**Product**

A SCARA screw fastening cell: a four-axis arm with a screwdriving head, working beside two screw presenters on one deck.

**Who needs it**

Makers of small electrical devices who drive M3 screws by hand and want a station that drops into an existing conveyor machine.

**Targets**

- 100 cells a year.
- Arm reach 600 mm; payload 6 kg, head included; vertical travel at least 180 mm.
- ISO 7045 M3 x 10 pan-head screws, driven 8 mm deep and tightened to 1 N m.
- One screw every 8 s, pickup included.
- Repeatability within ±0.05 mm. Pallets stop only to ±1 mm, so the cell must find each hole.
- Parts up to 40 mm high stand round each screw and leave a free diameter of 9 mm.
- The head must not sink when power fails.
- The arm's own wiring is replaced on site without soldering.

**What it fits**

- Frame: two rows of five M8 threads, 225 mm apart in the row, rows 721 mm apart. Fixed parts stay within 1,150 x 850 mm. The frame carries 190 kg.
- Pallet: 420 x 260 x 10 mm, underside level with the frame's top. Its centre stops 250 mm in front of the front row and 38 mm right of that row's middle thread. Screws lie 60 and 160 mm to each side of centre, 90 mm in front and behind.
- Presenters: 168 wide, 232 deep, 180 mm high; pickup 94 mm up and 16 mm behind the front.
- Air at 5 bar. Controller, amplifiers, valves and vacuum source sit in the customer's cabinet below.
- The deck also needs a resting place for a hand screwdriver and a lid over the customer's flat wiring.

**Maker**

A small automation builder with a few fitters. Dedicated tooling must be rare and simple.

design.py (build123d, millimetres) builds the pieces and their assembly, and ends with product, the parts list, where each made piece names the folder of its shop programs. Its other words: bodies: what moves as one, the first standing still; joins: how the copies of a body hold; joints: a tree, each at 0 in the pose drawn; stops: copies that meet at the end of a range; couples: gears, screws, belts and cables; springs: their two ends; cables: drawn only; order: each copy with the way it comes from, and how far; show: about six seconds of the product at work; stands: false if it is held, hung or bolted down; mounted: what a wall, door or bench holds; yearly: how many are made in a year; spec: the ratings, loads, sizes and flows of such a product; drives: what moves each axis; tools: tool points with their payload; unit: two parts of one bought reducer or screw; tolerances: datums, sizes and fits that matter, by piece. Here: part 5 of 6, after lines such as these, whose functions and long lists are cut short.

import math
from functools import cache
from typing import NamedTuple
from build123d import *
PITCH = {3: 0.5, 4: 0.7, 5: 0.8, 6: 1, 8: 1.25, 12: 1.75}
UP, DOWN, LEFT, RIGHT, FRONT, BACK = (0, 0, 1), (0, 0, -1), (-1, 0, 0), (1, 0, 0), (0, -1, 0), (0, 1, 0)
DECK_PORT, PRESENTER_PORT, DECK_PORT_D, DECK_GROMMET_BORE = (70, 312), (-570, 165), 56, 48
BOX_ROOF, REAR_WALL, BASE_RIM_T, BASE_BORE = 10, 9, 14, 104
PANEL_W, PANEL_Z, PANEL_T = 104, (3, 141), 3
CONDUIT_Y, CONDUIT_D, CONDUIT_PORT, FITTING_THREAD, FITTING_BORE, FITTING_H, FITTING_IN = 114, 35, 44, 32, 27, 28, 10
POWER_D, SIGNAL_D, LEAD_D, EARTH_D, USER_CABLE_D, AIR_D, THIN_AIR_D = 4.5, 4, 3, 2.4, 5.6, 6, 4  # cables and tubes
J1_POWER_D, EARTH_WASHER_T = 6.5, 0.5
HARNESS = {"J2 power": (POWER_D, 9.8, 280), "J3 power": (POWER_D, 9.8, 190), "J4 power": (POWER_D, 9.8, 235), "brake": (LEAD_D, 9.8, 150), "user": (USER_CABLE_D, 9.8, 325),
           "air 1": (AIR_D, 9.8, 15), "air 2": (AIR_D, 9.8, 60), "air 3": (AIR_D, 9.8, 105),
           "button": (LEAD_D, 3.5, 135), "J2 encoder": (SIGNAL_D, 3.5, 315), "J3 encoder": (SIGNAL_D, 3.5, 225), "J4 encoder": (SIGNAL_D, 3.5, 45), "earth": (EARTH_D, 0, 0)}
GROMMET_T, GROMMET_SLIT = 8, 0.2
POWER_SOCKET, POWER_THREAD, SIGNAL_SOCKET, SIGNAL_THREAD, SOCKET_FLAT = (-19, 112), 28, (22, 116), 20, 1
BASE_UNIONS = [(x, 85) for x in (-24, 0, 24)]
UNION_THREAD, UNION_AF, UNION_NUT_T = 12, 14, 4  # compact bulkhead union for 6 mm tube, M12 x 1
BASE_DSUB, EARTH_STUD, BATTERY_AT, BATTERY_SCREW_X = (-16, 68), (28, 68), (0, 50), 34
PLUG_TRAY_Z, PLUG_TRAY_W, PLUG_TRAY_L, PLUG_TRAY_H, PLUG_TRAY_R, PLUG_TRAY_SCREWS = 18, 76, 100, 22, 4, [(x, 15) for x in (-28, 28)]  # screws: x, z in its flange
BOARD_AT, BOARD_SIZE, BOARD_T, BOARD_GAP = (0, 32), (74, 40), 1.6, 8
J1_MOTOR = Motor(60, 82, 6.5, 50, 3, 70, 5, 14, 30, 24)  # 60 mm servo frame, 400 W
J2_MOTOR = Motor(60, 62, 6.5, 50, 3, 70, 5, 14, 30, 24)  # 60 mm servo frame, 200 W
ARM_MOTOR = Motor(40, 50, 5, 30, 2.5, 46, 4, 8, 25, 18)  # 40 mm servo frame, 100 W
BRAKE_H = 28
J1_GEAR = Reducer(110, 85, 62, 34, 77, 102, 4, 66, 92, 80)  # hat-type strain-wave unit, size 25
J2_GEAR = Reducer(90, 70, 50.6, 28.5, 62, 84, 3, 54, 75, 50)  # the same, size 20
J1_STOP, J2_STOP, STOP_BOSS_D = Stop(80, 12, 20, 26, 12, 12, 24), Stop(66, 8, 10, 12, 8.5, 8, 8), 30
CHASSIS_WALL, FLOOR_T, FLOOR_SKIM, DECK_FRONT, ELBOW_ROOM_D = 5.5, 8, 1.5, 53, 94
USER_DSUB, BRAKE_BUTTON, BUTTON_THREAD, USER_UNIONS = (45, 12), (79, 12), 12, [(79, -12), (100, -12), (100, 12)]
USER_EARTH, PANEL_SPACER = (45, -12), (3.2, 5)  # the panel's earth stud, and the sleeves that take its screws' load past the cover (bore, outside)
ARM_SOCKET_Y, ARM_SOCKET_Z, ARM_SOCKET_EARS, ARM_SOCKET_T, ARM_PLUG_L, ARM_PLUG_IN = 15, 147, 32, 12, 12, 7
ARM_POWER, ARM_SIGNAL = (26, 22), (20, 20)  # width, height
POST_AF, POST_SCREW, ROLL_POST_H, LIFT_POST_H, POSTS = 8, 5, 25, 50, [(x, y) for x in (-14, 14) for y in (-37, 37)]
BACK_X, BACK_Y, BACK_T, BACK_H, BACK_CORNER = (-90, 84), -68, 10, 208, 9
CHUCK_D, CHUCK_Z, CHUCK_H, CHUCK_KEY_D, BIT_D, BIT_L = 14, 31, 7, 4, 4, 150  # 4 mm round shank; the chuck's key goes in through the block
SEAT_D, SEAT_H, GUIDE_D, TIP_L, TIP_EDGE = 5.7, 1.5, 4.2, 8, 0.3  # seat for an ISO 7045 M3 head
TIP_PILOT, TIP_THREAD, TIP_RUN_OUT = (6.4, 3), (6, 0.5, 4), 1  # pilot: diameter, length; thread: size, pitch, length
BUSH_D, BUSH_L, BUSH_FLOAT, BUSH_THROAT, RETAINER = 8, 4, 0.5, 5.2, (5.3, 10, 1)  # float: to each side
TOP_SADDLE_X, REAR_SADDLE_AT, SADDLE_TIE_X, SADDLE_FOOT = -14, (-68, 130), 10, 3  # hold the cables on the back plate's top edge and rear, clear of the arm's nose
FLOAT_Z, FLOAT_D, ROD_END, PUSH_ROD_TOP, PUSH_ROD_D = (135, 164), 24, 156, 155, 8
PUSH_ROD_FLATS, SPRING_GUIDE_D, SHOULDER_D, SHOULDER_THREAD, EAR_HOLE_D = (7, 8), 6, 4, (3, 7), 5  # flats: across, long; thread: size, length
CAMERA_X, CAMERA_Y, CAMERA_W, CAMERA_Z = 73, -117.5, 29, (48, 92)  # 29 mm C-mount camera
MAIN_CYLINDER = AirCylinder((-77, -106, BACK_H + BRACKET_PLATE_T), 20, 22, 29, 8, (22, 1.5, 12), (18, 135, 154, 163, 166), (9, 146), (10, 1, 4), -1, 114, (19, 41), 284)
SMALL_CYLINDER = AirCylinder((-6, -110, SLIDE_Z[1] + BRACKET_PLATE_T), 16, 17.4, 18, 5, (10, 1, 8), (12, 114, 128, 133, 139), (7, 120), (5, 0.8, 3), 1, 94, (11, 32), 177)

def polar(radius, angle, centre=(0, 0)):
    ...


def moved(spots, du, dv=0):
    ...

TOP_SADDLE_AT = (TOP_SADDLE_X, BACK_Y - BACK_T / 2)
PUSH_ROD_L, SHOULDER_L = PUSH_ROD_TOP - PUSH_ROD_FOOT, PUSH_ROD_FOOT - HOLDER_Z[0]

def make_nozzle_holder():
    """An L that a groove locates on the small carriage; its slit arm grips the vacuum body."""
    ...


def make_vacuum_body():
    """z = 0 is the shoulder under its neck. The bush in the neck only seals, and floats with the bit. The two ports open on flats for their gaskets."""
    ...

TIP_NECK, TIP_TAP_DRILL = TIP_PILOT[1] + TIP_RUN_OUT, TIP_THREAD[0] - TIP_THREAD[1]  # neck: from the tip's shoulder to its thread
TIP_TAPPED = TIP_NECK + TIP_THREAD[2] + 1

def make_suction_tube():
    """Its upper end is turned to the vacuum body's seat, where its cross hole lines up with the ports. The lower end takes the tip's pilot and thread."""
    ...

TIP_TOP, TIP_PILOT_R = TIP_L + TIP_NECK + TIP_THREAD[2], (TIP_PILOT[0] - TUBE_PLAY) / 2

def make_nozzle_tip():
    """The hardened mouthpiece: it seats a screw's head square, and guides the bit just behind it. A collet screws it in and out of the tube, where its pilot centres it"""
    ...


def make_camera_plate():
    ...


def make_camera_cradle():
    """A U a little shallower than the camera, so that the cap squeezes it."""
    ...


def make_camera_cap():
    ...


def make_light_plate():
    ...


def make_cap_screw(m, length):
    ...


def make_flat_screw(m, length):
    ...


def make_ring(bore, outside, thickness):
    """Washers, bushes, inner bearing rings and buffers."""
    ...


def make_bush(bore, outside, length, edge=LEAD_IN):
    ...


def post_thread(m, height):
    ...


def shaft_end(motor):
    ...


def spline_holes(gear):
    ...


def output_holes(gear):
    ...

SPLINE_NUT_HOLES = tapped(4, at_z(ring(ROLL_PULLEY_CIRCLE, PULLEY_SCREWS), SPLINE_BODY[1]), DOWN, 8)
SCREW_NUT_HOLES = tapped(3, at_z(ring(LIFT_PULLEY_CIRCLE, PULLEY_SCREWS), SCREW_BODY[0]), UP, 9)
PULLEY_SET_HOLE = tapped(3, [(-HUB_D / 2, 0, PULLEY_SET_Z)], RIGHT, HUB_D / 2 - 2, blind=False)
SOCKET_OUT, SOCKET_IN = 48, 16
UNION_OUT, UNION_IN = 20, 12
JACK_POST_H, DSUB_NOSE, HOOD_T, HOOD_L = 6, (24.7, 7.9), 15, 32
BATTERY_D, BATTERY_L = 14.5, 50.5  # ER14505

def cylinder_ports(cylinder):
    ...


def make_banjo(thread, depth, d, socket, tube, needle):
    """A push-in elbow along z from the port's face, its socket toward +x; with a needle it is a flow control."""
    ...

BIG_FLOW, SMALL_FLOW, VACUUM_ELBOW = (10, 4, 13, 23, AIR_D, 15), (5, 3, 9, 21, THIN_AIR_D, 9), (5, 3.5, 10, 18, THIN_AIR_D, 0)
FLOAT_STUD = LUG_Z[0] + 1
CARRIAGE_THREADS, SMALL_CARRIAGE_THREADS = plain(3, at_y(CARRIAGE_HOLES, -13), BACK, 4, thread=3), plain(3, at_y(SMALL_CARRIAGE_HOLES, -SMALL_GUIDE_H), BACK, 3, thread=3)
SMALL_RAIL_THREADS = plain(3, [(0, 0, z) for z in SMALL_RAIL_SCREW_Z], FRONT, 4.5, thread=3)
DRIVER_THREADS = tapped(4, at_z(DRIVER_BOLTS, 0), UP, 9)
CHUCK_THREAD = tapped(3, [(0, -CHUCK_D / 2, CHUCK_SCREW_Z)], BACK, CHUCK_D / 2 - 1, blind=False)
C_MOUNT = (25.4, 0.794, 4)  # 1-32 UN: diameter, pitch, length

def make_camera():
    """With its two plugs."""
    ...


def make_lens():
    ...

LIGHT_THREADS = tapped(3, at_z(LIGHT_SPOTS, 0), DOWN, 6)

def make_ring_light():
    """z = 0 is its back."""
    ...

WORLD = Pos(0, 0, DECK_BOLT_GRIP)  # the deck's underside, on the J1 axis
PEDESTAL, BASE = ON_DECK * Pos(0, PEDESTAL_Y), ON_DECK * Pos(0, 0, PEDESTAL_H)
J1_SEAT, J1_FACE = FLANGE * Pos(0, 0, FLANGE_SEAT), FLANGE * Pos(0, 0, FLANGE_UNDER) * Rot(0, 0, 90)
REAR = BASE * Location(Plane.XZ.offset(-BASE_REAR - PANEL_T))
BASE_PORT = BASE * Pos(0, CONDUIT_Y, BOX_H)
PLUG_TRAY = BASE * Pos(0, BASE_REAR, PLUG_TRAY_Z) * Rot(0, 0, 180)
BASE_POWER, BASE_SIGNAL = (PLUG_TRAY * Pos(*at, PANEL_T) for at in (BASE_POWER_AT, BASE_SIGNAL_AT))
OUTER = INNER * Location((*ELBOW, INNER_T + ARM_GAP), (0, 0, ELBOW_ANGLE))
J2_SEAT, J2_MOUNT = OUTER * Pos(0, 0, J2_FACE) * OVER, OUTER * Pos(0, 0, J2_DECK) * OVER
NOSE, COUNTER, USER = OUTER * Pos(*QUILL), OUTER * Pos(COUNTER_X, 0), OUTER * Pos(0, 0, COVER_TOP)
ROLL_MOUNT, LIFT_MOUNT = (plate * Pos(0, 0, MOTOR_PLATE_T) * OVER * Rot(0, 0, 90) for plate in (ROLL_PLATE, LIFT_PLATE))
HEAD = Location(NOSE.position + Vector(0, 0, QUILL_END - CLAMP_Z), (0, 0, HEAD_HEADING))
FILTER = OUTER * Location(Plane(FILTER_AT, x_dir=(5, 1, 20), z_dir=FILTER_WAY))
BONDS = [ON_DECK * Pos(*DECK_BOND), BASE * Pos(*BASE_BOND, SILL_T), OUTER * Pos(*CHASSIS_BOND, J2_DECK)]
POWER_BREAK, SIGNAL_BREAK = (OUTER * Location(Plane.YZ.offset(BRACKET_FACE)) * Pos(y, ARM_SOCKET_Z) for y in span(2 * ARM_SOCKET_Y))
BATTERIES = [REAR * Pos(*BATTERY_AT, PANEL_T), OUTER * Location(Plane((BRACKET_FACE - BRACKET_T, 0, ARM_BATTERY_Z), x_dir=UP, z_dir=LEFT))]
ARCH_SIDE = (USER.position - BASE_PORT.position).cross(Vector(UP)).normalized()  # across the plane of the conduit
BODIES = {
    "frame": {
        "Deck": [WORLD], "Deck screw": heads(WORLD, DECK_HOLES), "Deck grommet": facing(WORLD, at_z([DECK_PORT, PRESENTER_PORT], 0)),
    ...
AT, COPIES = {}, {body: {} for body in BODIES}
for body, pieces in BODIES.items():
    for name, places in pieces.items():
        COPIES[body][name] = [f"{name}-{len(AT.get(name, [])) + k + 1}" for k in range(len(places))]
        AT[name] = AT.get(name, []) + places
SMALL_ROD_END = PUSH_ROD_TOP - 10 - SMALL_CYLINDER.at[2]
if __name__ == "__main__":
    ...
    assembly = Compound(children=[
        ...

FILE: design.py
        *[at * make_nozzle_holder() for at in AT["Nozzle holder"]],  # Nozzle holder
        *[at * make_cap_screw(3, 10) for at in AT["Holder screw"]],  # Holder screw
        *[at * make_cap_screw(4, 20) for at in AT["Holder clamp screw"]],  # Holder clamp screw
        *[at * make_vacuum_body() for at in AT["Vacuum body"]],  # Vacuum body
        *[at * make_bush(BIT_D + 0.06, BUSH_D, BUSH_L) for at in AT["Bit bush"]],  # Bit bush
        *[at * make_ring(*RETAINER) for at in AT["Bush retainer"]],  # Bush retainer
        *[at * make_suction_tube() for at in AT["Suction tube"]],  # Suction tube
        *[at * make_nozzle_tip() for at in AT["Nozzle tip"]],  # Nozzle tip
        *[at * make_banjo(*VACUUM_ELBOW) for at in AT["Vacuum elbow"]],  # Vacuum elbow
        *[at * make_camera_plate() for at in AT["Camera plate"]],  # Camera plate
        *[at * make_cap_screw(4, 12) for at in AT["Camera plate screw"]],  # Camera plate screw
        *[at * make_camera_cradle() for at in AT["Camera cradle"]],  # Camera cradle
        *[at * make_cap_screw(4, 12) for at in AT["Cradle screw"]],  # Cradle screw
        *[at * make_camera_cap() for at in AT["Camera cap"]],  # Camera cap
        *[at * make_cap_screw(3, 10) for at in AT["Cap screw"]],  # Cap screw
        *[at * make_camera() for at in AT["Camera"]],  # Camera
        *[at * make_lens() for at in AT["Lens"]],  # Lens
        *[at * make_light_plate() for at in AT["Light plate"]],  # Light plate
        *[at * make_ring_light() for at in AT["Ring light"]],  # Ring light
        *[at * make_flat_screw(3, 8) for at in AT["Light screw"]],  # Light screw
        *[at * make_flat_screw(3, 10) for at in AT["Light plate screw"]],  # Light plate screw
    ])


# ================================================================ the product
ALUMINIUM, CASTING, STEEL, SHEET, STAINLESS, FREE_CUTTING = "aluminium 6061-T6", "aluminium A356", "mild steel S235", "steel DC01", "stainless steel 304", "free-cutting steel 11SMnPb30"
HARD_STAINLESS = "stainless steel 420"
WHITE, BLACK, DARK, BLACK_PLASTIC, RUBBER = "#ecece6 paint", "black paint", "dark grey plastic", "black plastic", "black rubber"
ANODISED, BRIGHT, BLACK_STEEL = "aluminium", "stainless steel", "blackened steel"
J1_SERVO, J2_SERVO = (f"AC servo motor 60 mm, 200 V {watts} W, with shaft seal and absolute encoder" for watts in (400, 200))
J3_SERVO = J4_SERVO = "AC servo motor 40 mm, 200 V 100 W, with 24 V spring brake and absolute encoder"
J1_REDUCER, J2_REDUCER = (f"strain wave reducer size {size}, {gear.ratio}:1, with crossed-roller bearing and tapped output ring" for size, gear in ((25, J1_GEAR), (20, J2_GEAR)))
SCREW_SPLINE = "ball screw spline 20 x 20 with two rotary nuts"
MAIN_AIR, SMALL_AIR = (f"air cylinder {cylinder.bore} mm bore, through rod with stroke nut" for cylinder in (MAIN_CYLINDER, SMALL_CYLINDER))
GUIDE, SMALL_GUIDE = "linear guide MGN12, 180 long, with two blocks", "linear guide MGN9, 68 long, with one block"
SCREWDRIVER, PRESENTER = "servo screwdriver 48 V 100 W, 1.2 N m, with sprung bit chuck", "screw presenter M2 to M5, 15 V 10 W"
FILTER_NAME = "in-line vacuum filter for 6 mm tube, with a Y fitting for two 4 mm tubes"


def made(folder, material, finish):
    return {"folder": folder, "material": material, "finish": finish}


def standard(name, finish=BRIGHT):
    return {"bought": name, "finish": finish}


def bought(name, material, finish, grams, threaded=()):
    return {"bought": name, "material": material, "finish": finish, "grams": grams, **({"threads": threaded} if threaded else {})}


def thread(male, d, pitch, z0, z1):
    return {"male": male, "d": d, "pitch": pitch, "from": [0, 0, z0], "to": [0, 0, z1]}


def threads(holes):
    return [{"male": False, "d": h.thread, "pitch": PITCH[h.thread], "from": list(h.at), "to": list(Vector(h.at) + Vector(h.along) * h.depth)} for h in holes if h.thread]


def buffer_thread(stop):
    return [thread(True, stop.stud, PITCH[stop.stud], 0, -stop.stud_length)]


def cylinder_threads(cylinder):
    ports = [{"male": False, "d": d, "pitch": cylinder.port[1], "from": list(start), "to": list(Vector(start) + Vector(along) * (depth + 1))} for start, along, d, depth in cylinder_ports(cylinder)]
    return [thread(True, *cylinder.nose[:2], 0, -cylinder.nose[2]), *ports]


HARNESS_POWER = [bought(f"keyed {kind}, 12 poles with leading earth, 250 V 8 A", "PA6", DARK, grams) for kind, grams in (("right-angle socket", 10), ("latching plug", 9))]
HARNESS_SIGNAL = [bought(f"keyed {kind}, 20 poles, 50 V 1 A", "PA6", "white plastic", grams) for kind, grams in (("right-angle socket", 7), ("latching plug", 6))]
PIECES = {
    "Deck": made("deck", STEEL, "nickel steel"),
    "Deck screw": standard("ISO10642 M8x35"),
    "Deck grommet": bought("grommet for a 56 mm hole", "rubber NBR", RUBBER, 20),
    "Pedestal foot": made("pedestal_foot", STEEL, WHITE),
    "Pedestal column": made("pedestal_column", STEEL, WHITE),
    "Pedestal top": made("pedestal_top", STEEL, WHITE),
    "Pedestal washer": bought("thick washer DIN 7349 M8", "steel", BRIGHT, 9),
    "Pedestal screw": standard("ISO4762 M8x35"),
    "Riser": made("riser", ALUMINIUM, ANODISED),
    "Riser screw": standard("ISO10642 M6x25"),
    "End fence": made("end_fence", ALUMINIUM, ANODISED),
    "Side fence": made("side_fence", ALUMINIUM, ANODISED),
    "Fence screw": standard("ISO10642 M4x12"),
    "Fence set screw": standard("ISO4026 M4x5", BLACK_STEEL),
    "Presenter": bought(PRESENTER, "steel", WHITE, 2800),
    "Presenter lid": bought(PRESENTER, "acrylic", "#3a302c plastic", 60),
    "Presenter display": bought(PRESENTER, "PC", "#1550b4 plastic", 10),
    "Presenter escapement": bought(PRESENTER, "steel", BRIGHT, 220),
    "Presenter sensor": bought(PRESENTER, "PC", "#1560c8 plastic", 5),
    "Holder tray": made("holder_tray", STAINLESS, BRIGHT),
    "Flat box": made("flat_box", SHEET, WHITE),
    "Pallet": {**bought("workpiece pallet 420 x 260", "phenolic laminate", "#c2500a plastic", 1500), "prop": True},
    "Base": made("base", CASTING, WHITE),
    "Foot dowel": standard("ISO2338 6x16", "steel"),
    "Foot washer": standard("ISO7089 M8"),
    "Foot screw": standard("ISO4762 M8x20"),
    "Motor flange": made("motor_flange", ALUMINIUM, "aluminium"),
    "Flange screw": standard("ISO4762 M4x14", BLACK_STEEL),
    "J1 spline screw": standard("ISO4762 M4x20", BLACK_STEEL),
    "J1 circular spline": bought(J1_REDUCER, "steel", BLACK_STEEL, 480, threads(spline_holes(J1_GEAR))),
    "J1 flexspline": bought(J1_REDUCER, "steel", BLACK_STEEL, 680, threads(output_holes(J1_GEAR))),
    "J1 wave generator": bought(J1_REDUCER, "steel", "steel", 190),
    "J1 inner O-ring": standard("ORING 66x1", RUBBER),
    "J1 outer O-ring": standard("ORING 92x1", RUBBER),
    "J1 motor": bought(J1_SERVO, "aluminium", BLACK, 820),
    "J1 rotor": bought(J1_SERVO, "steel", "steel", 380, threads(shaft_end(J1_MOTOR))),
    "J1 encoder": bought(J1_SERVO, "PA6", DARK, 100),
    "J1 motor screw": standard("ISO4762 M5x14", BLACK_STEEL),
    "Motor O-ring": standard("ORING 50x1", RUBBER),
    "Shaft spacer": made("shaft_spacer", FREE_CUTTING, BLACK_STEEL),
    "Shaft key": bought("parallel key DIN 6885 5 x 5 x 10", "steel", "steel", 2),
    "Shaft washer": bought("large washer 5.3 x 20 x 1.5", "steel", BRIGHT, 3.4),
    "Shaft screw": standard("ISO4762 M5x12", BLACK_STEEL),
    "J1 buffer": bought("stop buffer 26 x 12, urethane on an 18 mm steel core, M12 x 24 stud of class 10.9", "steel", "black rubber", 48, buffer_thread(J1_STOP)),
    "Conduit plate": made("conduit_plate", SHEET, WHITE),
    "Conduit plate screw": standard("ISO7380 M4x12"),
    "Conduit fitting": bought("swivel fitting M32 for 35 mm corrugated conduit", "PA6", BLACK_PLASTIC, 35, [thread(True, FITTING_THREAD, 1.5, 0, -FITTING_IN)]),
    "Grommet": bought("slit multi-hole seal insert for an M32 fitting", "rubber NBR", RUBBER, 4),
    "Conduit locknut": bought("thin nut M32x1.5", "brass", BRIGHT, 12, [thread(False, 32, 1.5, 0, 5)]),
    "Connector panel": made("connector_panel", SHEET, WHITE),
    "Connector panel screw": standard("ISO7380 M4x10"),
    "Power connector": bought("keyed round panel socket M28 with plug, 17 poles, 250 V 10 A", "zinc", BRIGHT, 140, [thread(True, POWER_THREAD, 1, 0, -9)]),
    "Power connector nut": bought("thin nut M28x1", "brass", BRIGHT, 9, [thread(False, POWER_THREAD, 1, 0, 4)]),
    "Round connector": bought("keyed round panel socket M20 with plug, 15 poles, 60 V 2 A", "zinc", BRIGHT, 70, [thread(True, SIGNAL_THREAD, 1, 0, -9)]),
    "Connector nut": bought("thin nut M20x1", "brass", BRIGHT, 5, [thread(False, SIGNAL_THREAD, 1, 0, 3)]),
    "Bulkhead union": bought("compact push-in bulkhead union M12x1 for 6 mm tube", "brass", BRIGHT, 20, [thread(True, UNION_THREAD, 1, 0, -UNION_IN)]),
    "Union nut": bought("thin nut M12x1", "brass", BRIGHT, 2, [thread(False, UNION_THREAD, 1, 0, UNION_NUT_T)]),
    "User connector": bought("D-sub socket 15 poles", "zinc", BRIGHT, 10),
    "User connector screw": bought("D-sub jack post M3", "brass", BRIGHT, 1, [thread(True, 3, PITCH[3], 0, -5), *threads(post_thread(3, JACK_POST_H))]),
    "User plug": bought("D-sub plug 15 poles in a metal hood", "zinc", BRIGHT, 30),
    "User plug screw": standard("ISO4762 M3x35"),
    "Earth screw": standard("ISO4762 M4x14"),
    "Earth nut": standard("ISO4032 M4"),
    "Earth washer": bought("serrated washer DIN 6798 A 4.3", "steel", BRIGHT, 0.15),
    "Bond screw": standard("ISO4762 M4x8"),
    "Battery holder": bought("holder for one ER14505 cell, with leads and plug", "PA6", BLACK_PLASTIC, 6),
    "Battery": bought("lithium cell ER14505 3.6 V 2.6 Ah", "steel", "#6a3fa0 plastic", 18),
    "Battery screw": standard("ISO7380 M3x5"),
    "Plug tray": made("plug_tray", SHEET, "zinc steel"),
    "Plug tray screw": standard("ISO7380 M4x6"),
    "Base power socket": HARNESS_POWER[0],
    "Base power plug": HARNESS_POWER[1],
    "Base signal socket": HARNESS_SIGNAL[0],
    "Base signal plug": HARNESS_SIGNAL[1],
    "Base socket screw": standard("ISO7380 M3x6"),
    "Board standoff": standard("STANDOFF M3x8"),
    "Encoder board": made("encoder_board", "FR4", "green plastic"),
    "Board screw": standard("ISO7380 M3x6"),
    "Inner arm": made("inner_arm", CASTING, WHITE),
    "Shoulder screw": standard("ISO4762 M4x25", "zinc steel"),
    "Stop screw": standard("ISO4762 M12x20", BLACK_STEEL),
    "J2 stop screw": standard("ISO4762 M8x10", BLACK_STEEL),
    "J2 buffer": bought("urethane buffer 12 x 8.5 on a steel core, M8 stud", "steel", "white plastic", 8, buffer_thread(J2_STOP)),
    "J2 circular spline": bought(J2_REDUCER, "steel", BLACK_STEEL, 290, threads(spline_holes(J2_GEAR))),
    "J2 flexspline": bought(J2_REDUCER, "steel", BLACK_STEEL, 390, threads(output_holes(J2_GEAR))),
    "J2 wave generator": bought(J2_REDUCER, "steel", "steel", 130),
    "J2 inner O-ring": standard("ORING 54x1", RUBBER),
    "J2 outer O-ring": standard("ORING 75x1", RUBBER),
    "Elbow screw": standard("ISO4762 M3x20", BLACK_STEEL),
    "Chassis": made("chassis", CASTING, WHITE),
    "J2 spline screw": standard("ISO4762 M3x20", BLACK_STEEL),
    "J2 motor": bought(J2_SERVO, "aluminium", BLACK, 560),
    "J2 rotor": bought(J2_SERVO, "steel", "steel", 260, threads(shaft_end(J2_MOTOR))),
    "J2 encoder": bought(J2_SERVO, "PA6", DARK, 100),
    "J2 motor screw": standard("ISO4762 M5x14", BLACK_STEEL),
    "Quill": bought(SCREW_SPLINE, "steel", "chrome", 573),
    "Spline nut support": bought(SCREW_SPLINE, "steel", "steel", 290),
    "Spline nut": bought(SCREW_SPLINE, "steel", "steel", 400, threads(SPLINE_NUT_HOLES)),
    "Screw nut support": bought(SCREW_SPLINE, "steel", "steel", 300),
    "Screw nut": bought(SCREW_SPLINE, "steel", "steel", 330, threads(SCREW_NUT_HOLES)),
    "Spline nut screw": standard("ISO4762 M4x14", BLACK_STEEL),
    "Nut plate": made("nut_plate", ALUMINIUM, ANODISED),
    "Nut plate screw": standard("ISO4762 M4x16", BLACK_STEEL),
    "Screw nut screw": standard("ISO4762 M4x14", BLACK_STEEL),
    "Roll pulley": made("roll_pulley", ALUMINIUM, ANODISED),
    "Roll pulley screw": standard("ISO4762 M4x14", BLACK_STEEL),
    "Lift pulley": made("lift_pulley", ALUMINIUM, ANODISED),
    "Lift pulley screw": standard("ISO4762 M3x16", BLACK_STEEL),
    "Upper buffer": bought("urethane buffer tube 36 x 22 x 33, 90 Shore A", "TPU", "black rubber", 25),
    "Lower buffer": bought("urethane buffer tube 36 x 22 x 15, 90 Shore A", "TPU", "black rubber", 11),
    "Stop collar": made("stop_collar", ALUMINIUM, ANODISED),
    "Collar screw": standard("ISO4762 M4x14", "zinc steel"),
    "Bearing cup": made("bearing_cup", ALUMINIUM, ANODISED),
    "Bearing lid": made("bearing_lid", SHEET, "zinc steel"),
    "Cup screw": standard("ISO7380 M4x16"),
    "Bearing outer ring": standard("BEARING 6000"),
    "Bearing inner ring": standard("BEARING 6000"),
    "Bearing spacer": made("bearing_spacer", FREE_CUTTING, BLACK_STEEL),
    "Outer spacer": made("outer_spacer", FREE_CUTTING, BLACK_STEEL),
    "Countershaft": made("countershaft", "steel C45", BLACK_STEEL),
    "Counter wheel": bought("timing pulley 3GT 60 teeth, recessed, 10 mm D bore", "aluminium", "aluminium", 55),
    "Counter pinion": bought("timing pulley 3GT 20 teeth for a 15 mm belt, 10 mm D bore", "steel", "steel", 27),
    "Countershaft washer": bought("thick washer 4.3 x 12 x 2.5", "steel", BRIGHT, 2),
    "Countershaft screw": standard("ISO4762 M4x12", BLACK_STEEL),
    "Short post": bought("hexagon stand-off M5 x 25, male and female", "steel", "zinc steel", 11, [thread(True, POST_SCREW, PITCH[POST_SCREW], 0, -FLOOR_T), *threads(post_thread(POST_SCREW, ROLL_POST_H))]),
    "Long post": bought("hexagon stand-off M5 x 50, male and female", "steel", "zinc steel", 22, [thread(True, POST_SCREW, PITCH[POST_SCREW], 0, -FLOOR_T), *threads(post_thread(POST_SCREW, LIFT_POST_H))]),
    "Motor plate": made("motor_plate", STEEL, "zinc steel"),
    "Plate washer": standard("ISO7089 M5"),
    "Short post screw": standard("ISO4762 M5x12", BLACK_STEEL),
    "Long post screw": standard("ISO4762 M5x12", BLACK_STEEL),
    "J4 motor": bought(J4_SERVO, "aluminium", BLACK, 290),
    "J4 rotor": bought(J4_SERVO, "steel", "steel", 110, threads(shaft_end(ARM_MOTOR))),
    "J4 brake": bought(J4_SERVO, "steel", BLACK_STEEL, 200),
    "J4 encoder": bought(J4_SERVO, "PA6", DARK, 50),
    "J4 motor screw": standard("ISO4762 M4x10", BLACK_STEEL),
    "J3 motor": bought(J3_SERVO, "aluminium", BLACK, 290),
    "J3 rotor": bought(J3_SERVO, "steel", "steel", 110, threads(shaft_end(ARM_MOTOR))),
    "J3 brake": bought(J3_SERVO, "steel", BLACK_STEEL, 200),
    "J3 encoder": bought(J3_SERVO, "PA6", DARK, 50),
    "J3 motor screw": standard("ISO4762 M4x10", BLACK_STEEL),
    "Roll motor pulley": bought("timing pulley 3GT 18 teeth, 8 mm bore", "aluminium", "aluminium", 9, threads(PULLEY_SET_HOLE)),
    "Lift motor pulley": bought("timing pulley 3GT 32 teeth, 8 mm bore", "aluminium", "aluminium", 25),
    "Pulley key": bought("parallel key DIN 6885 2 x 2 x 10", "steel", "steel", 0.3),
    "Pulley set screw": standard("ISO4026 M3x4", BLACK_STEEL),
    "Pulley spacer": made("pulley_spacer", FREE_CUTTING, BLACK_STEEL),
    "Pulley washer": bought("large washer 3.2 x 12 x 1.5", "steel", BRIGHT, 1.2),
    "Pulley end screw": standard("ISO4762 M3x8", BLACK_STEEL),
    "First roll belt": bought("toothed belt 342-3GT-9", "rubber CR", "black rubber", 8),
    "Second roll belt": bought("toothed belt 315-3GT-15", "rubber CR", "black rubber", 12),
    "Lift belt": bought("toothed belt 405-3GT-9", "rubber CR", "black rubber", 9),
    "Harness bracket": made("harness_bracket", SHEET, "zinc steel"),
    "Bracket screw": standard("ISO4762 M4x10", BLACK_STEEL),
    "Arm power socket": HARNESS_POWER[0],
    "Arm power plug": HARNESS_POWER[1],
    "Arm signal socket": HARNESS_SIGNAL[0],
    "Arm signal plug": HARNESS_SIGNAL[1],
    "Arm socket screw": standard("ISO7380 M3x6"),
    "Arm battery holder": bought("holder for one ER14505 cell, with a blocking diode and 100 ohms in its leads", "PA6", BLACK_PLASTIC, 6),
    "Cover": made("cover", "ABS", WHITE),
    "Cover insert": standard("INSERT M4x6", "brass"),
    "Cover screw": standard("ISO4762 M4x20"),
    "Keel cover": made("keel_cover", "PA12", WHITE),
    "Keel screw": standard("ISO4762 M3x10"),
    "User panel": made("user_panel", STAINLESS, BRIGHT),
    "Panel spacer": bought("knurled compression limiter 3.2 x 5 x 4", "brass", "brass", 0.4),
    "User panel screw": standard("ISO7380 M3x10"),
    "Brake button": bought("push button M12, 24 V 2 A, brake release", "PA6", BLACK_PLASTIC, 9, [thread(True, BUTTON_THREAD, 1, 0, -10)]),
    "Button nut": bought("thin nut M12x1", "brass", BRIGHT, 1.5, [thread(False, 12, 1, 0, 2.5)]),
    "Vacuum tube": {**bought("polyurethane tube 6 x 4", "TPU", "#dfe3d2 plastic", 5), "tube": AIR_D},
    "Vacuum filter": bought(FILTER_NAME, "PC", "#d8dadc plastic", 16),
    "Blanking plug": bought("blanking plug for a 4 mm push-in fitting", "PA6", BLACK_PLASTIC, 0.2),
    "Y fitting": bought(FILTER_NAME, "PA6", BLACK_PLASTIC, 7),
    "Quill clamp": made("quill_clamp", ALUMINIUM, ANODISED),
    "Clamp screw": standard("ISO4762 M5x25"),
    "Clamp set screw": standard("ISO4026 M5x12", BLACK_STEEL),
    "Back plate": made("back_plate", ALUMINIUM, ANODISED),
    "Back plate screw": standard("ISO4762 M5x16"),
    "Tie saddle": bought("screw-on saddle for a cable tie", "PA6", BLACK_PLASTIC, 0.7),
    "Saddle screw": standard("ISO7380 M3x8"),
    "Rail": bought(GUIDE, "steel", "steel", 115),
    "Carriage": bought(GUIDE, "steel", "steel", 34, threads(CARRIAGE_THREADS)),
    "Rail screw": standard("ISO4762 M3x10", BLACK_STEEL),
    "Carriage screw": standard("ISO4762 M3x8", BLACK_STEEL),
    "Main bracket": made("main_bracket", STEEL, "zinc steel"),
    "Main bracket screw": standard("ISO4762 M5x14"),
    "Main cylinder": bought(MAIN_AIR, "stainless steel", BRIGHT, 170, cylinder_threads(MAIN_CYLINDER)),
    "Main piston rod": bought(MAIN_AIR, "steel", "chrome", 190, [thread(True, 8, 1.25, ROD_END - MAIN_CYLINDER.at[2], ROD_END + 20 - MAIN_CYLINDER.at[2])]),
    "Main cylinder switch": bought("reed switch 24 V 0.1 A with bracket", "stainless steel", "grey plastic", 10),
    "Main switch clip": {**bought("band clip for a 20 mm cylinder", "stainless steel", BRIGHT, 1.5), "flexible": True},
    "Main cylinder nut": bought("thin nut M22x1.5", "steel", BRIGHT, 18, [thread(False, 22, 1.5, 0, 7)]),
    "Main flow control": bought("flow control elbow 1/8 for 6 mm tube", "PBT", "#cfd3d4 plastic", 18, [thread(True, 10, 1, 0, -BIG_FLOW[1])]),
    "Floating joint": bought("floating joint M8", "steel", "#141c2c paint", 60, [thread(True, 8, 1.25, FLOAT_STUD, FLOAT_Z[0] - 4), thread(False, 8, 1.25, FLOAT_Z[1], ROD_END - 2)]),
    "Rod nut": standard("ISO4035 M8"),
    "Lug": made("lug", ALUMINIUM, ANODISED),
    "Lug screw": standard("ISO4762 M4x20", BLACK_STEEL),
    "Slide plate": made("slide_plate", ALUMINIUM, ANODISED),
    "Driver block": made("driver_block", ALUMINIUM, ANODISED),
    "Block dowel": standard("ISO2338 4x12", "steel"),
    "Block screw": standard("ISO4762 M4x12", BLACK_STEEL),
    "Driver base": bought(SCREWDRIVER, "aluminium", BLACK, 90, threads(DRIVER_THREADS)),
    "Driver case": bought(SCREWDRIVER, "aluminium", "#00a6e4 paint", 620),
    "Driver cap": bought(SCREWDRIVER, "aluminium", DARK, 35),
    "Driver socket": bought(SCREWDRIVER, "brass", BRIGHT, 20),
    "Driver plug": bought(SCREWDRIVER, "PA6", BLACK_PLASTIC, 15),
    "Driver spindle": bought(SCREWDRIVER, "steel", "steel", 35),
    "Driver chuck": bought(SCREWDRIVER, "steel", "steel", 15, threads(CHUCK_THREAD)),
    "Cushion spring": bought(SCREWDRIVER, "spring steel", "steel", 3.6),
    "Driver screw": standard("ISO4762 M4x30", BLACK_STEEL),
    "Bit": bought("screwdriver bit PH1, 4 x 150, hardened", "tool steel", "steel", 15),
    "Chuck screw": standard("ISO4026 M3x5", BLACK_STEEL),
    "Small rail": bought(SMALL_GUIDE, "steel", "steel", 26, threads(SMALL_RAIL_THREADS)),
    "Small carriage": bought(SMALL_GUIDE, "steel", "steel", 16, threads(SMALL_CARRIAGE_THREADS)),
    "Small rail screw": standard("ISO4762 M3x8", BLACK_STEEL),
    "Small bracket": made("small_bracket", STEEL, "zinc steel"),
    "Small bracket screw": standard("ISO4762 M4x12"),
    "Small cylinder": bought(SMALL_AIR, "stainless steel", BRIGHT, 65, cylinder_threads(SMALL_CYLINDER)),
    "Small piston rod": bought(SMALL_AIR, "steel", "chrome", 55, [thread(True, 5, 0.8, SMALL_ROD_END, SMALL_ROD_END + 16)]),
    "Small cylinder switch": bought("reed switch 24 V 0.1 A with bracket", "stainless steel", "grey plastic", 8),
    "Small switch clip": {**bought("band clip for a 16 mm cylinder", "stainless steel", BRIGHT, 1.5), "flexible": True},
    "Small cylinder nut": bought("thin nut M10x1", "steel", BRIGHT, 3, [thread(False, 10, 1, 0, 4)]),
    "Small flow control": bought("flow control elbow M5 for 4 mm tube", "PBT", BLACK_PLASTIC, 7, [thread(True, 5, 0.8, 0, -SMALL_FLOW[1])]),
    "Push rod": made("push_rod", FREE_CUTTING, BLACK_STEEL),
    "Push rod nut": standard("ISO4035 M5"),
    "Push rod screw": bought("shoulder screw 4 x 20, M3", "steel", BLACK_STEEL, 3.5, [thread(True, SHOULDER_THREAD[0], PITCH[SHOULDER_THREAD[0]], -SHOULDER_L, -SHOULDER_L - SHOULDER_THREAD[1])]),
    "Nozzle spring": made("nozzle_spring", "spring steel", "steel"),
    "Nozzle holder": made("nozzle_holder", ALUMINIUM, ANODISED),
    "Holder screw": standard("ISO4762 M3x10", BLACK_STEEL),
    "Holder clamp screw": standard("ISO4762 M4x20"),
    "Vacuum body": made("vacuum_body", "stainless steel 303", BRIGHT),
    "Bit bush": bought("sintered bronze bush 4 x 8 x 4", "sintered bronze", "bronze", 1),
    "Bush retainer": standard("ISO7089 M5"),
    "Suction tube": {**made("suction_tube", STAINLESS, BRIGHT), "threads": [thread(False, *TIP_THREAD[:2], TIP_NECK, TIP_TAPPED)]},
    "Nozzle tip": {**made("nozzle_tip", HARD_STAINLESS, BRIGHT), "threads": [thread(True, *TIP_THREAD[:2], TIP_TOP, TIP_L + TIP_NECK)]},
    "Vacuum elbow": bought("push-in elbow M5 for 4 mm tube", "PBT", BLACK_PLASTIC, 5, [thread(True, 5, 0.8, 0, -VACUUM_ELBOW[1])]),
    "Camera plate": made("camera_plate", ALUMINIUM, ANODISED),
    "Camera plate screw": standard("ISO4762 M4x12"),
    "Camera cradle": made("camera_cradle", ALUMINIUM, ANODISED),
    "Cradle screw": standard("ISO4762 M4x12"),
    "Camera cap": made("camera_cap", ALUMINIUM, ANODISED),
    "Cap screw": standard("ISO4762 M3x10"),
    "Camera": bought("camera 29 mm, 12 V 3 W, with C-mount", "aluminium", BLACK, 95, [thread(False, *C_MOUNT[:2], CAMERA_Z[0], CAMERA_Z[0] + C_MOUNT[2] + 1)]),
    "Lens": bought("lens 25 mm with C-mount", "aluminium", BLACK, 90, [thread(True, *C_MOUNT[:2], CAMERA_Z[0], CAMERA_Z[0] + C_MOUNT[2])]),
    "Light plate": made("light_plate", ALUMINIUM, ANODISED),
    "Ring light": bought("LED ring light 80 mm, 24 V 5 W", "aluminium", BLACK, 130, threads(LIGHT_THREADS)),
    "Light screw": standard("ISO10642 M3x8"),
    "Light plate screw": standard("ISO10642 M3x10"),
}


def point(frame, p=(0, 0, 0)):
    return [round(v, 3) for v in (frame * Pos(*p)).position]


def heading(frame, way):
    return [round(v, 5) + 0.0 for v in ((frame * Pos(*way)).position - frame.position).normalized()]


def every(name, body=None):
    return [copy for b in ([body] if body else BODIES) for copy in COPIES[b].get(name, [])]


def put(what, way=UP, travel=40, frame=WORLD):
    """A step of the assembly: pieces by name (all their copies), copies or a group, and where they come from."""
    names = [what] if isinstance(what, str) else what
    return {"put": [copy for name in names for copy in (every(name) if name in AT else [name])], "from": heading(frame, way), "travel": travel}


def group(name, first, *steps):
    return {"group": name, "steps": [{"put": put(first)["put"]}, *steps]}


def screws_in(name, travel=30, copies=None):
    """Steps that drive the copies of a screw, each along its own axis."""
    ways = {}
    for copy in copies or every(name):
        ways.setdefault(tuple(heading(AT[name][int(copy.rpartition("-")[2]) - 1], UP)), []).append(copy)
    return [{"put": same, "from": list(way), "travel": travel} for way, same in ways.items()]


def looped(name):
    """An endless belt or a band is laid in slack, and then drawn tight"""
    return {"put": [f"{name}-1"], "in_place": "wound"}


def panel_fittings(body, frame, out):
    """The air lines' fittings, the user socket and the earth stud go in from outside, their nuts from inside."""
    back = tuple(-v for v in out)
    return [put(every("Bulkhead union", body), out, 30, frame), put(every("Union nut", body), back, 20, frame),
            put(every("User connector", body), out, 30, frame), put(every("User connector screw", body), out, 20, frame),
            put(every("Earth screw", body), out, 30, frame), *(put(copy, back, 20, frame) for copy in every("Earth washer", body)[-1:] + every("Earth nut", body))]


def bond(k):
    """An earth screw on its serrated washer; the lead's ring terminal lies under its head."""
    washers = every("Earth washer", "frame")[:2] + every("Earth washer", "outer arm")
    return [put(washers[k - 1], UP, 10), put(f"Bond screw-{k}", UP, 20)]


def battery(k, holder, body):
    return [put(holder, UP, 20, BATTERIES[k - 1]), *screws_in("Battery screw", 15, every("Battery screw", body)), put(f"Battery-{k}", UP, 20, BATTERIES[k - 1])]


def plugged(name, side):
    """A plug of the harness comes down through the cover's opening, and is pushed back into its socket."""
    moves = [(ARM_PLUG_IN + ARM_PLUG_L + 9, 0, 0), (0, -side * ARM_SOCKET_Y, 0), (0, 0, 60)]
    return {"put": [f"{name}-1"], "path": [[v * Vector(move).length for v in heading(OUTER, move)] for move in moves]}


def belt_motor(joint, plate, *pulley):
    return group(f"{joint} drive", [f"{joint} {part}" for part in ("motor", "rotor", "brake", "encoder")], put(plate, DOWN), *screws_in(f"{joint} motor screw", 110), *pulley)


def presenter(k):
    return [f"Presenter-{k}", f"Presenter lid-{k}", f"Presenter display-{k}", f"Presenter escapement-{k}", f"Presenter sensor-{2 * k - 1}", f"Presenter sensor-{2 * k}"]


def riser(k):
    share = lambda name, start, count: every(name)[start + count * (k - 1):start + count * k]
    return group(f"riser {k}", f"Riser-{k}", *screws_in("End fence", 10, share("End fence", 0, 2)), *screws_in("Side fence", 10, share("Side fence", 0, 2)),
                 *screws_in("Fence screw", 20, share("Fence screw", 0, 8) + share("Fence screw", 16, 4)))


# Screws and the nozzle's tip go in with threadlocker, except at the ABS cover; those of the reducers, motors, nuts and stops are of class 12.9.
ORDER = [
    {"put": ["Deck-1"]}, *screws_in("Deck screw", 40), put("Deck grommet"), *bond(1),
    riser(1), put("@riser 1"), riser(2), put("@riser 2"), *screws_in("Riser screw", 45), put(presenter(1)), put(presenter(2)), *screws_in("Fence set screw", 10),
    group("pedestal", "Pedestal foot", put("Pedestal column"), put("Pedestal top")),  # MIG fillet welds
    put("@pedestal"), put("Pedestal washer", UP, 10), *screws_in("Pedestal screw", 35),
    put("Foot dowel", UP, 20), put("Base"), put("Foot washer", UP, 10), *screws_in("Foot screw"), *bond(2),
    # J1
    group("J1 motor", ["J1 motor", "J1 rotor", "J1 encoder"], put(["Motor O-ring-1", "Shaft spacer-1"], UP, 35, J1_FACE), put("Shaft key-1", RIGHT, 10, J1_FACE)),
    group("J1 reducer", ["J1 circular spline", "J1 flexspline", "J1 wave generator"], put("J1 inner O-ring", DOWN, 10), put("J1 outer O-ring", UP, 10)),
    group("J1 drive", "Motor flange", put("@J1 reducer"), *screws_in("J1 spline screw"), put("@J1 motor", DOWN), *screws_in("J1 motor screw", 130),
          put("Shaft washer-1"), put("Shaft screw-1")),
    put("@J1 drive", UP, 130), *screws_in("Flange screw", 50), put("J1 buffer"),
    group("inner arm", "Inner arm", put("Stop screw-1", DOWN), put("J2 buffer")), put("@inner arm"), *screws_in("Shoulder screw", 40),

    # J2, and the belt drives of J3 and J4
    group("J2 motor", ["J2 motor", "J2 rotor", "J2 encoder"], put(["Motor O-ring-2", "Shaft spacer-2"], UP, 35, J2_MOUNT), put("Shaft key-2", RIGHT, 10, J2_MOUNT)),
    group("J2 reducer", ["J2 circular spline", "J2 flexspline", "J2 wave generator"], put("J2 inner O-ring", UP, 10), put("J2 outer O-ring", DOWN, 10)),
    group("countershaft", "Countershaft", put(["Bearing outer ring-1", "Bearing inner ring-1"], UP, 60), put(["Bearing spacer", "Outer spacer"], UP, 60), put(["Bearing outer ring-2", "Bearing inner ring-2"], UP, 60), put("Bearing cup", UP, 60)),
    belt_motor("J4", "Motor plate-1", put("Pulley key-2", RIGHT, 10, ROLL_MOUNT), put("Roll motor pulley", DOWN), *screws_in("Pulley set screw", 15)),
    belt_motor("J3", "Motor plate-2", put("Pulley spacer", DOWN), put("Pulley key-1", RIGHT, 10, LIFT_MOUNT), put("Lift motor pulley", DOWN), put("Pulley washer", DOWN, 10), *screws_in("Pulley end screw", 15)),
    group("screw nut", ["Screw nut support", "Screw nut"], put("Nut plate", DOWN), *screws_in("Screw nut screw", 70), put("Lift pulley", DOWN), *screws_in("Lift pulley screw"), put("Upper buffer")),
    group("harness bracket", "Harness bracket", put(["Arm power socket", "Arm signal socket"], RIGHT, 20, OUTER), *screws_in("Arm socket screw", 20), *battery(2, "Arm battery holder", "outer arm")),
    group("outer arm", "Chassis", put("@J2 reducer", DOWN), *screws_in("J2 spline screw", 50), put("@J2 motor", UP, 70), *screws_in("J2 motor screw", 110), put("Shaft washer-2", DOWN), put("Shaft screw-2", DOWN),
          put("J2 stop screw", DOWN), *bond(3), put("@countershaft", DOWN, 50), put("Bearing lid", DOWN), *screws_in("Cup screw"), put("Counter wheel", UP, 70), looped("First roll belt"), put("Counter pinion", UP, 50), put("Countershaft washer"), *screws_in("Countershaft screw"),
          put(["Spline nut support", "Spline nut"], UP, 100), *screws_in("Spline nut screw", 60), put("Roll pulley"), *screws_in("Roll pulley screw", 45), put("Lower buffer", DOWN), looped("Second roll belt"),
          put(["Short post", "Long post"], UP, 60), put("@J4 drive", UP, 70), put(every("Plate washer")[:len(POSTS)], UP, 10), *screws_in("Short post screw", 70),
          put("@J3 drive", UP, 70), put(every("Plate washer")[len(POSTS):], UP, 10), *screws_in("Long post screw", 70),
          looped("Lift belt"), put("@screw nut"), *screws_in("Nut plate screw"),
          put("Quill", DOWN, 367),  # from below, tracks first: it pushes the keeper tube up out of both nuts, and is drawn the same way to change a belt
          put("@harness bracket", UP, 160), *screws_in("Bracket screw", 50)),  # the motors' leads are plugged in and earthed now, with the cover still off
    put("@outer arm"), *screws_in("Elbow screw", 60),
    group("cover", "Cover", put("Cover insert", DOWN, 15), put("Panel spacer", UP, 10)), put("@cover", UP, 262), *screws_in("Cover screw", 120), put("Keel cover", DOWN, 180), *screws_in("Keel screw"),
    put("Stop collar-1", DOWN, 50), put("Stop collar-2"), put("Stop collar-3"), *screws_in("Collar screw"),
    # The harness is made and tested on the bench, from the conduit plate to the user panel, with a plug on every lead. Its lower plugs go down through the base's port
    # and out of the window, and are latched on the tray before the connector panel goes in. The upper ones go in through the cover's opening.
    group("conduit plate", "Conduit plate", put("Conduit fitting-1"), put("Conduit locknut-1", DOWN), put("Grommet-1", DOWN)),
    group("user panel", "User panel", put("Conduit fitting-2"), put("Conduit locknut-2", DOWN), put("Grommet-2", DOWN), put("Brake button"), put("Button nut", DOWN), *panel_fittings("outer arm", WORLD, UP)),
    put("@conduit plate"), put(every("Earth washer", "frame")[2:-1], UP, 10), *screws_in("Conduit plate screw"),
    group("plug tray", "Plug tray", put("Board standoff", DOWN, 15), put("Encoder board", UP, 15), *screws_in("Board screw"), put(["Base power socket", "Base signal socket"], UP, 15), *screws_in("Base socket screw", 20)),
    group("connector panel", "Connector panel", put("Power connector", BACK), put("Power connector nut", FRONT), put("Round connector", BACK), put("Connector nut", FRONT), *panel_fittings("frame", WORLD, BACK),
          *battery(1, "Battery holder", "frame"), put("@plug tray", FRONT), *screws_in("Plug tray screw", 15), put(["Base power plug", "Base signal plug"], UP, 20)),
    put("@connector panel", BACK, PLUG_TRAY_L + 5), *screws_in("Connector panel screw"),
    plugged("Arm power plug", -1), plugged("Arm signal plug", 1), put("@user panel"), *screws_in("User panel screw"), *screws_in("User plug", 20), *screws_in("User plug screw", 40),
    # the head
    group("nozzle", "Vacuum body", put("Bit bush"), put("Bush retainer"), put("Suction tube", DOWN), put("Nozzle tip", DOWN), *screws_in("Vacuum elbow")),
    group("driver", ["Driver base", "Driver case", "Driver cap", "Driver socket", "Driver plug", "Driver spindle", "Driver chuck", "Cushion spring"]),
    group("small cylinder", ["Small cylinder", "Small piston rod"], put("Small cylinder switch", RIGHT, 30, HEAD), looped("Small switch clip"), put("Small bracket", DOWN, 70), put("Small cylinder nut", DOWN, 70), put("Push rod nut", DOWN), put("Push rod", DOWN), *screws_in("Small flow control")),
    group("main cylinder", ["Main cylinder", "Main piston rod"], put("Main cylinder switch", LEFT, 30, HEAD), looped("Main switch clip"), put("Main bracket", DOWN, 70), put("Main cylinder nut", DOWN, 70), put("Rod nut-1", DOWN), put("Floating joint", DOWN), put("Rod nut-2", DOWN),
          *screws_in("Main flow control")),
    group("slide", "Slide plate", put("Block dowel", FRONT, 20, HEAD), put("Driver block", FRONT, 20, HEAD), *screws_in("Block screw"), put(["Small rail", "Small carriage"], FRONT, 80, HEAD), *screws_in("Small rail screw"), put("Lug", FRONT, 20, HEAD), *screws_in("Lug screw")),
    group("camera", "Camera", put("Lens", DOWN, 10)),
    group("light", "Camera plate", put("Camera cradle", FRONT, 20, HEAD), *screws_in("Cradle screw"), put("Light plate", DOWN), *screws_in("Light plate screw"), put("Ring light", DOWN), *screws_in("Light screw", 15)),
    group("head", "Back plate", put("Quill clamp", BACK, 20, HEAD), *screws_in("Back plate screw"), *screws_in("Tie saddle", 10), *screws_in("Saddle screw", 15), put(["Rail", "Carriage"], FRONT, 20, HEAD), *screws_in("Rail screw"),
          put("@slide", FRONT, 30, HEAD), *screws_in("Carriage screw"), put("@driver", UP, 160), *screws_in("Driver screw", 45), put("Bit", DOWN), *screws_in("Chuck screw", 45),
          put("Nozzle holder", DOWN, 120), *screws_in("Holder screw", 20), put("@nozzle", DOWN, 130), *screws_in("Holder clamp screw"),
          put("Nozzle spring", UP, 80), put("@small cylinder", UP, 230), *screws_in("Small bracket screw", 20), *screws_in("Push rod screw", 45), put("@main cylinder", UP, 120), *screws_in("Main bracket screw"),
          put("@light", FRONT, 30, HEAD), *screws_in("Camera plate screw", 20), {"put": ["@camera"], "path": [[0, 0, 10], [80 * v for v in heading(HEAD, FRONT)]]}, put("Camera cap", FRONT, 20, HEAD), *screws_in("Cap screw")),
    {"put": ["@head"], "path": [[0, 0, -40], [400 * v for v in heading(HEAD, FRONT)]]}, *screws_in("Clamp set screw"), *screws_in("Clamp screw", 40),
    {"put": ["Vacuum tube-1"], "in_place": "threaded"}, put(["Vacuum filter", "Y fitting"], UP, 20, FILTER), *screws_in("Blanking plug", 12),
    put("Flat box"), put("Holder tray", UP, 60), put("Pallet", FRONT),
]


def on(body, frame, *spots):
    """Points of a cable's way: (x, y, z), or (x, y, z, direction)."""
    return [(body, (frame * Pos(*s[:3])).position, Vector(heading(frame, s[3])) if s[3:] else None) for s in spots]


def headed(way):
    """A point without a direction heads between its neighbours."""
    return [(body, p, direction or ((p - way[k - 1][1]).normalized() + (way[k + 1][1] - p).normalized()).normalized()) for k, (body, p, direction) in enumerate(way)]


def cable(d, finish, *stretches):
    way = headed([p for stretch in stretches for p in stretch])
    return {"d": d, "finish": finish, "through": [[body, [round(v, 2) for v in p], [round(v, 3) + 0.0 for v in direction]] for body, p, direction in way]}


def backward(way):
    return [(body, p, direction and -direction) for body, p, direction in way[::-1]]


def beside(way, shift):
    return [(body, p + Vector(shift), direction) for body, p, direction in way]


CONDUIT_SEAT = PANEL_T + 12
ARCH = headed([*on("frame", BASE_PORT, (0, 0, CONDUIT_SEAT, UP), (0, 0, PANEL_T + FITTING_H + 8, UP)), *on("frame", WORLD, (10, 112, 590)),
               *on("inner arm", WORLD, (-52, 76, 766), (-182, 15, 851), (-290, -37, 793)), *on("outer arm", USER, (0, 0, PANEL_T + FITTING_H + 4, DOWN), (0, 0, CONDUIT_SEAT, DOWN))])


def along_arch(inward, aside, way=ARCH):
    return [(body, p + direction.cross(ARCH_SIDE) * inward + ARCH_SIDE * aside, direction) for body, p, direction in way]


def in_conduit(name):
    """From under the base's port to under the user panel, at one place in the conduit's section."""
    way = [*on("frame", BASE_PORT, (0, 0, -BOX_ROOF, UP)), *ARCH[1:-1], *on("outer arm", USER, (0, 0, -GROMMET_T, DOWN))]
    return along_arch(*polar(*HARNESS[name][1:]), way)


def from_panel(spot, depth, *more):
    """Leaves something on the inside of the connector panel."""
    return on("frame", REAR, (*spot, depth, UP)) + on("frame", BASE, *more)


def service_loop(spot, x):
    """An air line's slack, which lets the connector panel be drawn out."""
    return from_panel(spot, UNION_IN, (spot[0], 100, spot[1], FRONT), (spot[0], 80, spot[1] - 19, DOWN), ((spot[0] + x) / 2, 99, spot[1] - 38, BACK), (x, CONDUIT_Y + 4, spot[1] - 15, UP))


def to_port(x):
    """The same for a lead that comes up from the tray."""
    return on("frame", BASE, (x, 58, 82, UP), (x * 0.7, 86, 110, (0, 4, 1)))


def from_base_plug(frame, x, y):
    """x, y: the lead's place in the plug."""
    top = on("frame", frame, (x, y, ARM_SOCKET_T + ARM_PLUG_L, UP))
    return top + to_port(top[0][1].X)


def pigtail(frame, size, x, spot, depth):
    """From a socket on the tray, over the encoder board, to a socket or stud on the panel."""
    return on("frame", frame, (x, -size[1] / 2, ARM_SOCKET_T - 3, (0, -1, 2))) + backward(from_panel(spot, depth))


def to_plug(frame, side, x, z):
    """A loop that lets the user panel be lifted until its plugs can be drawn; x, z: the lead's place in the plug."""
    loop = on("outer arm", OUTER, (24, side * 4 + x / 2, 136 + z, RIGHT), (42, side * 20 + x / 2, 139 + z, (0, side, 0)), (24, side * 34 + x / 2, 144 + z, LEFT))
    return loop + on("outer arm", frame, (x, z, ARM_SOCKET_T + ARM_PLUG_L, DOWN))


def from_socket(frame, size, x, *more):
    """A motor's own lead, from under its socket on the harness bracket."""
    return on("outer arm", frame, (x, -size[1] / 2, ARM_SOCKET_T - 3, FRONT)) + on("outer arm", OUTER, *more)


def to_bond(body, k, way):
    return on(body, BONDS[k], (*(-4 * v for v in way[:2]), 2, way))


def plug_of(body, frame, motor, part, side):
    """The end of a lead on a motor's power, brake or encoder plug; side: the way it goes in, in the motor's own frame."""
    rear = motor.length + BRAKE_H * (motor is ARM_MOTOR)
    z, size = {"power": (11 - motor.length, (8, 16, 14)), "brake": (-motor.length - BRAKE_H / 2, (6, 10, 8)), "encoder": (-rear - motor.encoder / 2 - 2, (6, 14, motor.encoder - 8))}[part]
    middle = (motor.frame / 2 + size[0] / 2, 0, z)
    return on(body, frame, (*(m - w * s / 2 for m, w, s in zip(middle, side, size)), side))


def socket_of(body, frame, elbow):
    """The end of a tube in a push-in elbow."""
    d, socket = elbow[2:4]
    return on(body, frame, (socket + 6, 0, 2.5 + d / 2, LEFT), (socket - 5, 0, 2.5 + d / 2, LEFT))


ORANGE, GREY, GREEN, BLUE, CLEAR, YELLOW = "#e07818 plastic", "grey plastic", "#2fc846 plastic", "#1428a0 plastic", "#dfe3d2 plastic", "#b8c820 plastic"
BOARD_FACE = BOARD_GAP + BOARD_T
ENCODER_PLUGS, BOARD_HEADER, BOARD_CELL_PLUG = [(-19, 13), (0, 13), (19, 13), (23, 1)], (-4, 1), (-28, 1)
FROM_BOARD = on("frame", PLUG_TRAY, *[(*spot, BOARD_FACE, UP) for spot in moved([*ENCODER_PLUGS, BOARD_HEADER, BOARD_CELL_PLUG], *BOARD_AT)])
POWER_POLES = {"J2 power": (POWER_D, ORANGE, -6, -4), "J3 power": (POWER_D, ORANGE, -6, 4), "J4 power": (POWER_D, ORANGE, 6, -4), "brake": (LEAD_D, BLACK_PLASTIC, 6, 4), "earth": (EARTH_D, YELLOW, 0, 0)}
STUD_END = 14  # from a panel's outer face
BASE_CABLES = [
    cable(J1_POWER_D, ORANGE, from_panel(POWER_SOCKET, SOCKET_IN, (-38, 108, 88, DOWN), (-45, 84, 32, FRONT), (-36, 58, 58, UP), (-18, 62, 86)), plug_of("frame", J1_FACE, J1_MOTOR, "power", LEFT)),
    cable(SIGNAL_D, GREY, FROM_BOARD[:1], on("frame", BASE, (30, 82, 56, FRONT), (38, 40, 42), (16, 4, 26, LEFT), (-18, 34, 40), (-14, 54, 58)), plug_of("frame", J1_FACE, J1_MOTOR, "encoder", LEFT)),
    cable(5, GREY, FROM_BOARD[4:5], on("frame", BASE, (11, 108, 92, UP)), backward(from_panel(SIGNAL_SOCKET, SOCKET_IN))),
    cable(1.6, "red plastic", FROM_BOARD[5:], on("frame", BASE, (27, 116, 44)), backward(from_panel((BATTERY_L / 2 + 1.5, BATTERY_AT[1]), PANEL_T + 11))),
    cable(EARTH_D, YELLOW, from_panel(POWER_SOCKET, SOCKET_IN), on("frame", BASE, (6, 102, 92, (4, 0, -3))), backward(from_panel(EARTH_STUD, STUD_END))),
    cable(EARTH_D, YELLOW, from_panel(EARTH_STUD, STUD_END, (42, 100, 56), (42, 50, 34), (36, 36, 20, DOWN), (26, 54, 9, BACK)), to_bond("frame", 1, BACK)),
    cable(EARTH_D, YELLOW, backward(to_bond("frame", 0, FRONT)), on("frame", WORLD, (DECK_PORT[0] + 4, DECK_PORT[1] - 34, 36, BACK), (DECK_PORT[0] - 8, DECK_PORT[1] + 8, 0, DOWN))),
    *[cable(d, finish, pigtail(BASE_POWER, ARM_POWER, x + y / 2, *((EARTH_STUD, STUD_END) if name == "earth" else (POWER_SOCKET, SOCKET_IN)))) for name, (d, finish, x, y) in POWER_POLES.items()],
    cable(LEAD_D, BLACK_PLASTIC, pigtail(BASE_SIGNAL, ARM_SIGNAL, -5, SIGNAL_SOCKET, SOCKET_IN)),
    cable(USER_CABLE_D, BLACK_PLASTIC, pigtail(BASE_SIGNAL, ARM_SIGNAL, 4, BASE_DSUB, 9))]
ARM_CABLES = [
    *[cable(d, finish, from_base_plug(BASE_POWER, x, y), in_conduit(name), to_plug(POWER_BREAK, -1, x, y)) for name, (d, finish, x, y) in POWER_POLES.items()],
    cable(EARTH_D, YELLOW, on("outer arm", USER, (*USER_EARTH, PANEL_T - STUD_END, DOWN)), on("outer arm", OUTER, (60, -8, 146, RIGHT), (70, -22, 142, FRONT)), to_plug(POWER_BREAK, -1, 0, 0)[2:]),
    *[cable(SIGNAL_D, GREY, FROM_BOARD[k:k + 1], to_port(-5 * k), in_conduit(f"J{k + 1} encoder"), to_plug(SIGNAL_BREAK, 1, 0, 5 * (k - 2))) for k in (1, 2, 3)],
    cable(LEAD_D, BLACK_PLASTIC, from_base_plug(BASE_SIGNAL, -4, 0), in_conduit("button"), on("outer arm", OUTER, (40, 2, 142, RIGHT)), on("outer arm", USER, (*BRAKE_BUTTON, PANEL_T - 16, UP))),
    cable(USER_CABLE_D, BLACK_PLASTIC, from_base_plug(BASE_SIGNAL, 3, 0), in_conduit("user"), on("outer arm", OUTER, (22, 9, 145, RIGHT)), on("outer arm", USER, (*USER_DSUB, PANEL_T - 9, UP))),
    *[cable(AIR_D, BLUE, service_loop(start, start[0] / 3), in_conduit(f"air {k}"), on("outer arm", OUTER, (30, aside, 138, RIGHT), (end[0] - 25, (end[1] + aside) / 2, 141, RIGHT)),
            on("outer arm", USER, (*end, PANEL_T - UNION_IN, UP))) for k, (start, end, aside) in enumerate(zip(BASE_UNIONS, USER_UNIONS[::-1], (8, -1, -12)), 1)]]
MOTOR_LEADS = [
    cable(POWER_D, ORANGE, from_socket(POWER_BREAK, ARM_POWER, -10, (-16, -36, 112), (14, -36, 88), (34, -28, 82)), plug_of("outer arm", J2_MOUNT, J2_MOTOR, "power", FRONT)),
    cable(POWER_D, ORANGE, from_socket(POWER_BREAK, ARM_POWER, -5, (-10, -37, 119), (30, -39, 98), (54, -28, 78)), plug_of("outer arm", ROLL_MOUNT, ARM_MOTOR, "power", FRONT)),
    cable(POWER_D, ORANGE, from_socket(POWER_BREAK, ARM_POWER, 0, (-8, -30, 122), (40, -36, 112), (90, -35, 104)), plug_of("outer arm", LIFT_MOUNT, ARM_MOTOR, "power", FRONT)),
    cable(LEAD_D, BLACK_PLASTIC, from_socket(POWER_BREAK, ARM_POWER, 4, (-10, -20, 121), (32, -25, 121), (54, -24, 106)), plug_of("outer arm", ROLL_MOUNT, ARM_MOTOR, "brake", FRONT)),
    cable(LEAD_D, BLACK_PLASTIC, from_socket(POWER_BREAK, ARM_POWER, 8, (-10, -14, 122), (40, -28, 124), (90, -34, 124)), plug_of("outer arm", LIFT_MOUNT, ARM_MOTOR, "brake", FRONT)),
    cable(EARTH_D, YELLOW, from_socket(POWER_BREAK, ARM_POWER, -12, (-25, -35, 112, DOWN), (-20, -40, 60, DOWN)), to_bond("outer arm", 2, RIGHT)),
    cable(SIGNAL_D, GREY, from_socket(SIGNAL_BREAK, ARM_SIGNAL, 6, (-12, 26, 121), (26, 33, 120), (36, 22, 108)), plug_of("outer arm", J2_MOUNT, J2_MOTOR, "encoder", BACK)),
    cable(SIGNAL_D, GREY, from_socket(SIGNAL_BREAK, ARM_SIGNAL, 0, (-10, 12, 121), (28, -8, 122), (52, -22, 126)), plug_of("outer arm", ROLL_MOUNT, ARM_MOTOR, "encoder", FRONT)),
    cable(SIGNAL_D, GREY, from_socket(SIGNAL_BREAK, ARM_SIGNAL, -6, (-10, 4, 122), (28, -16, 127), (60, -31, 133), (100, -27, 146)), plug_of("outer arm", LIFT_MOUNT, ARM_MOTOR, "encoder", FRONT)),
    cable(1.6, "red plastic", from_socket(SIGNAL_BREAK, ARM_SIGNAL, 9, (-32, 25, 120, DOWN), (-32, 25, 92, DOWN), (-40, 24, 80, LEFT)), on("outer arm", BATTERIES[1], (-BATTERY_L / 2 + 2, (BATTERY_D + 1) / 2, 7, FRONT)))]


def outside_conduit(inward, aside, shift):
    """Up from the port in the deck, behind the base and along the conduit, to which it is tied."""
    below = on("frame", WORLD, (DECK_PORT[0] + 6, DECK_PORT[1], 0, UP), (DECK_PORT[0] + 6, DECK_PORT[1], 40, UP), (36, 250, 260), (18, 208, 385), (-2, 146, 470))
    return beside(below, shift) + along_arch(inward + 5, aside, ARCH[2:3]) + along_arch(inward, aside, ARCH[3:5])


def to_head(shift, x, y=BACK_Y + 11):
    """Down the far flank of the outer arm, through a loop that hangs under its nose and lets the quill rise, fall and turn, and up the back plate's rear at x."""
    flank = on("outer arm", OUTER, (0, -32, 252), (56, -44, 197), (118, -54, 173), (158, -68, 126), (164, -74, 40, DOWN), (164, -74, -60, DOWN))
    loop = on("quill", HEAD, (x + 34, y + 64, 12, (-5, -8, 0)), (x, y, REAR_SADDLE_AT[1] - 20, UP), (x, y, REAR_SADDLE_AT[1] + 30, UP))
    return beside(flank, shift) + loop


def over_plate(x, dy, dz):
    """From the rear at x over the main bracket, and along the back plate's top edge, which the arm's nose does not reach."""
    y = TOP_SADDLE_AT[1] + dy
    return on("quill", HEAD, (x, BACK_Y + 10, BACK_H - 19 + dz, UP), (x + 31, y + 9, BACK_H + 13 + dz, (4, -1, 0)), (TOP_SADDLE_X + SADDLE_TIE_X, y, BACK_H + 11 + dz, RIGHT))


def wrapped(way, d, pitch):
    """A spiral wrap along a way: its sleeve, and the seam that winds round it."""
    line = Wire([Edge.make_bezier(a, a + u * (b - a).length / 3, b - v * (b - a).length / 3, b) for (_, a, u), (_, b, v) in zip(way, way[1:])])
    count, side, seam = round(4 * line.length / pitch), Vector(UP), []
    for k in range(count + 1):
        p, along = line @ (k / count), line % (k / count)
        side = (side - along * side.dot(along)).normalized()
        out = side.rotate(Axis((0, 0, 0), along), 90 * k)
        seam.append((way[0][0], p + out * d / 2, (along * pitch + along.cross(out) * math.pi * d).normalized()))
    return [cable(d, BLACK_PLASTIC, way), cable(1, DARK, seam)]
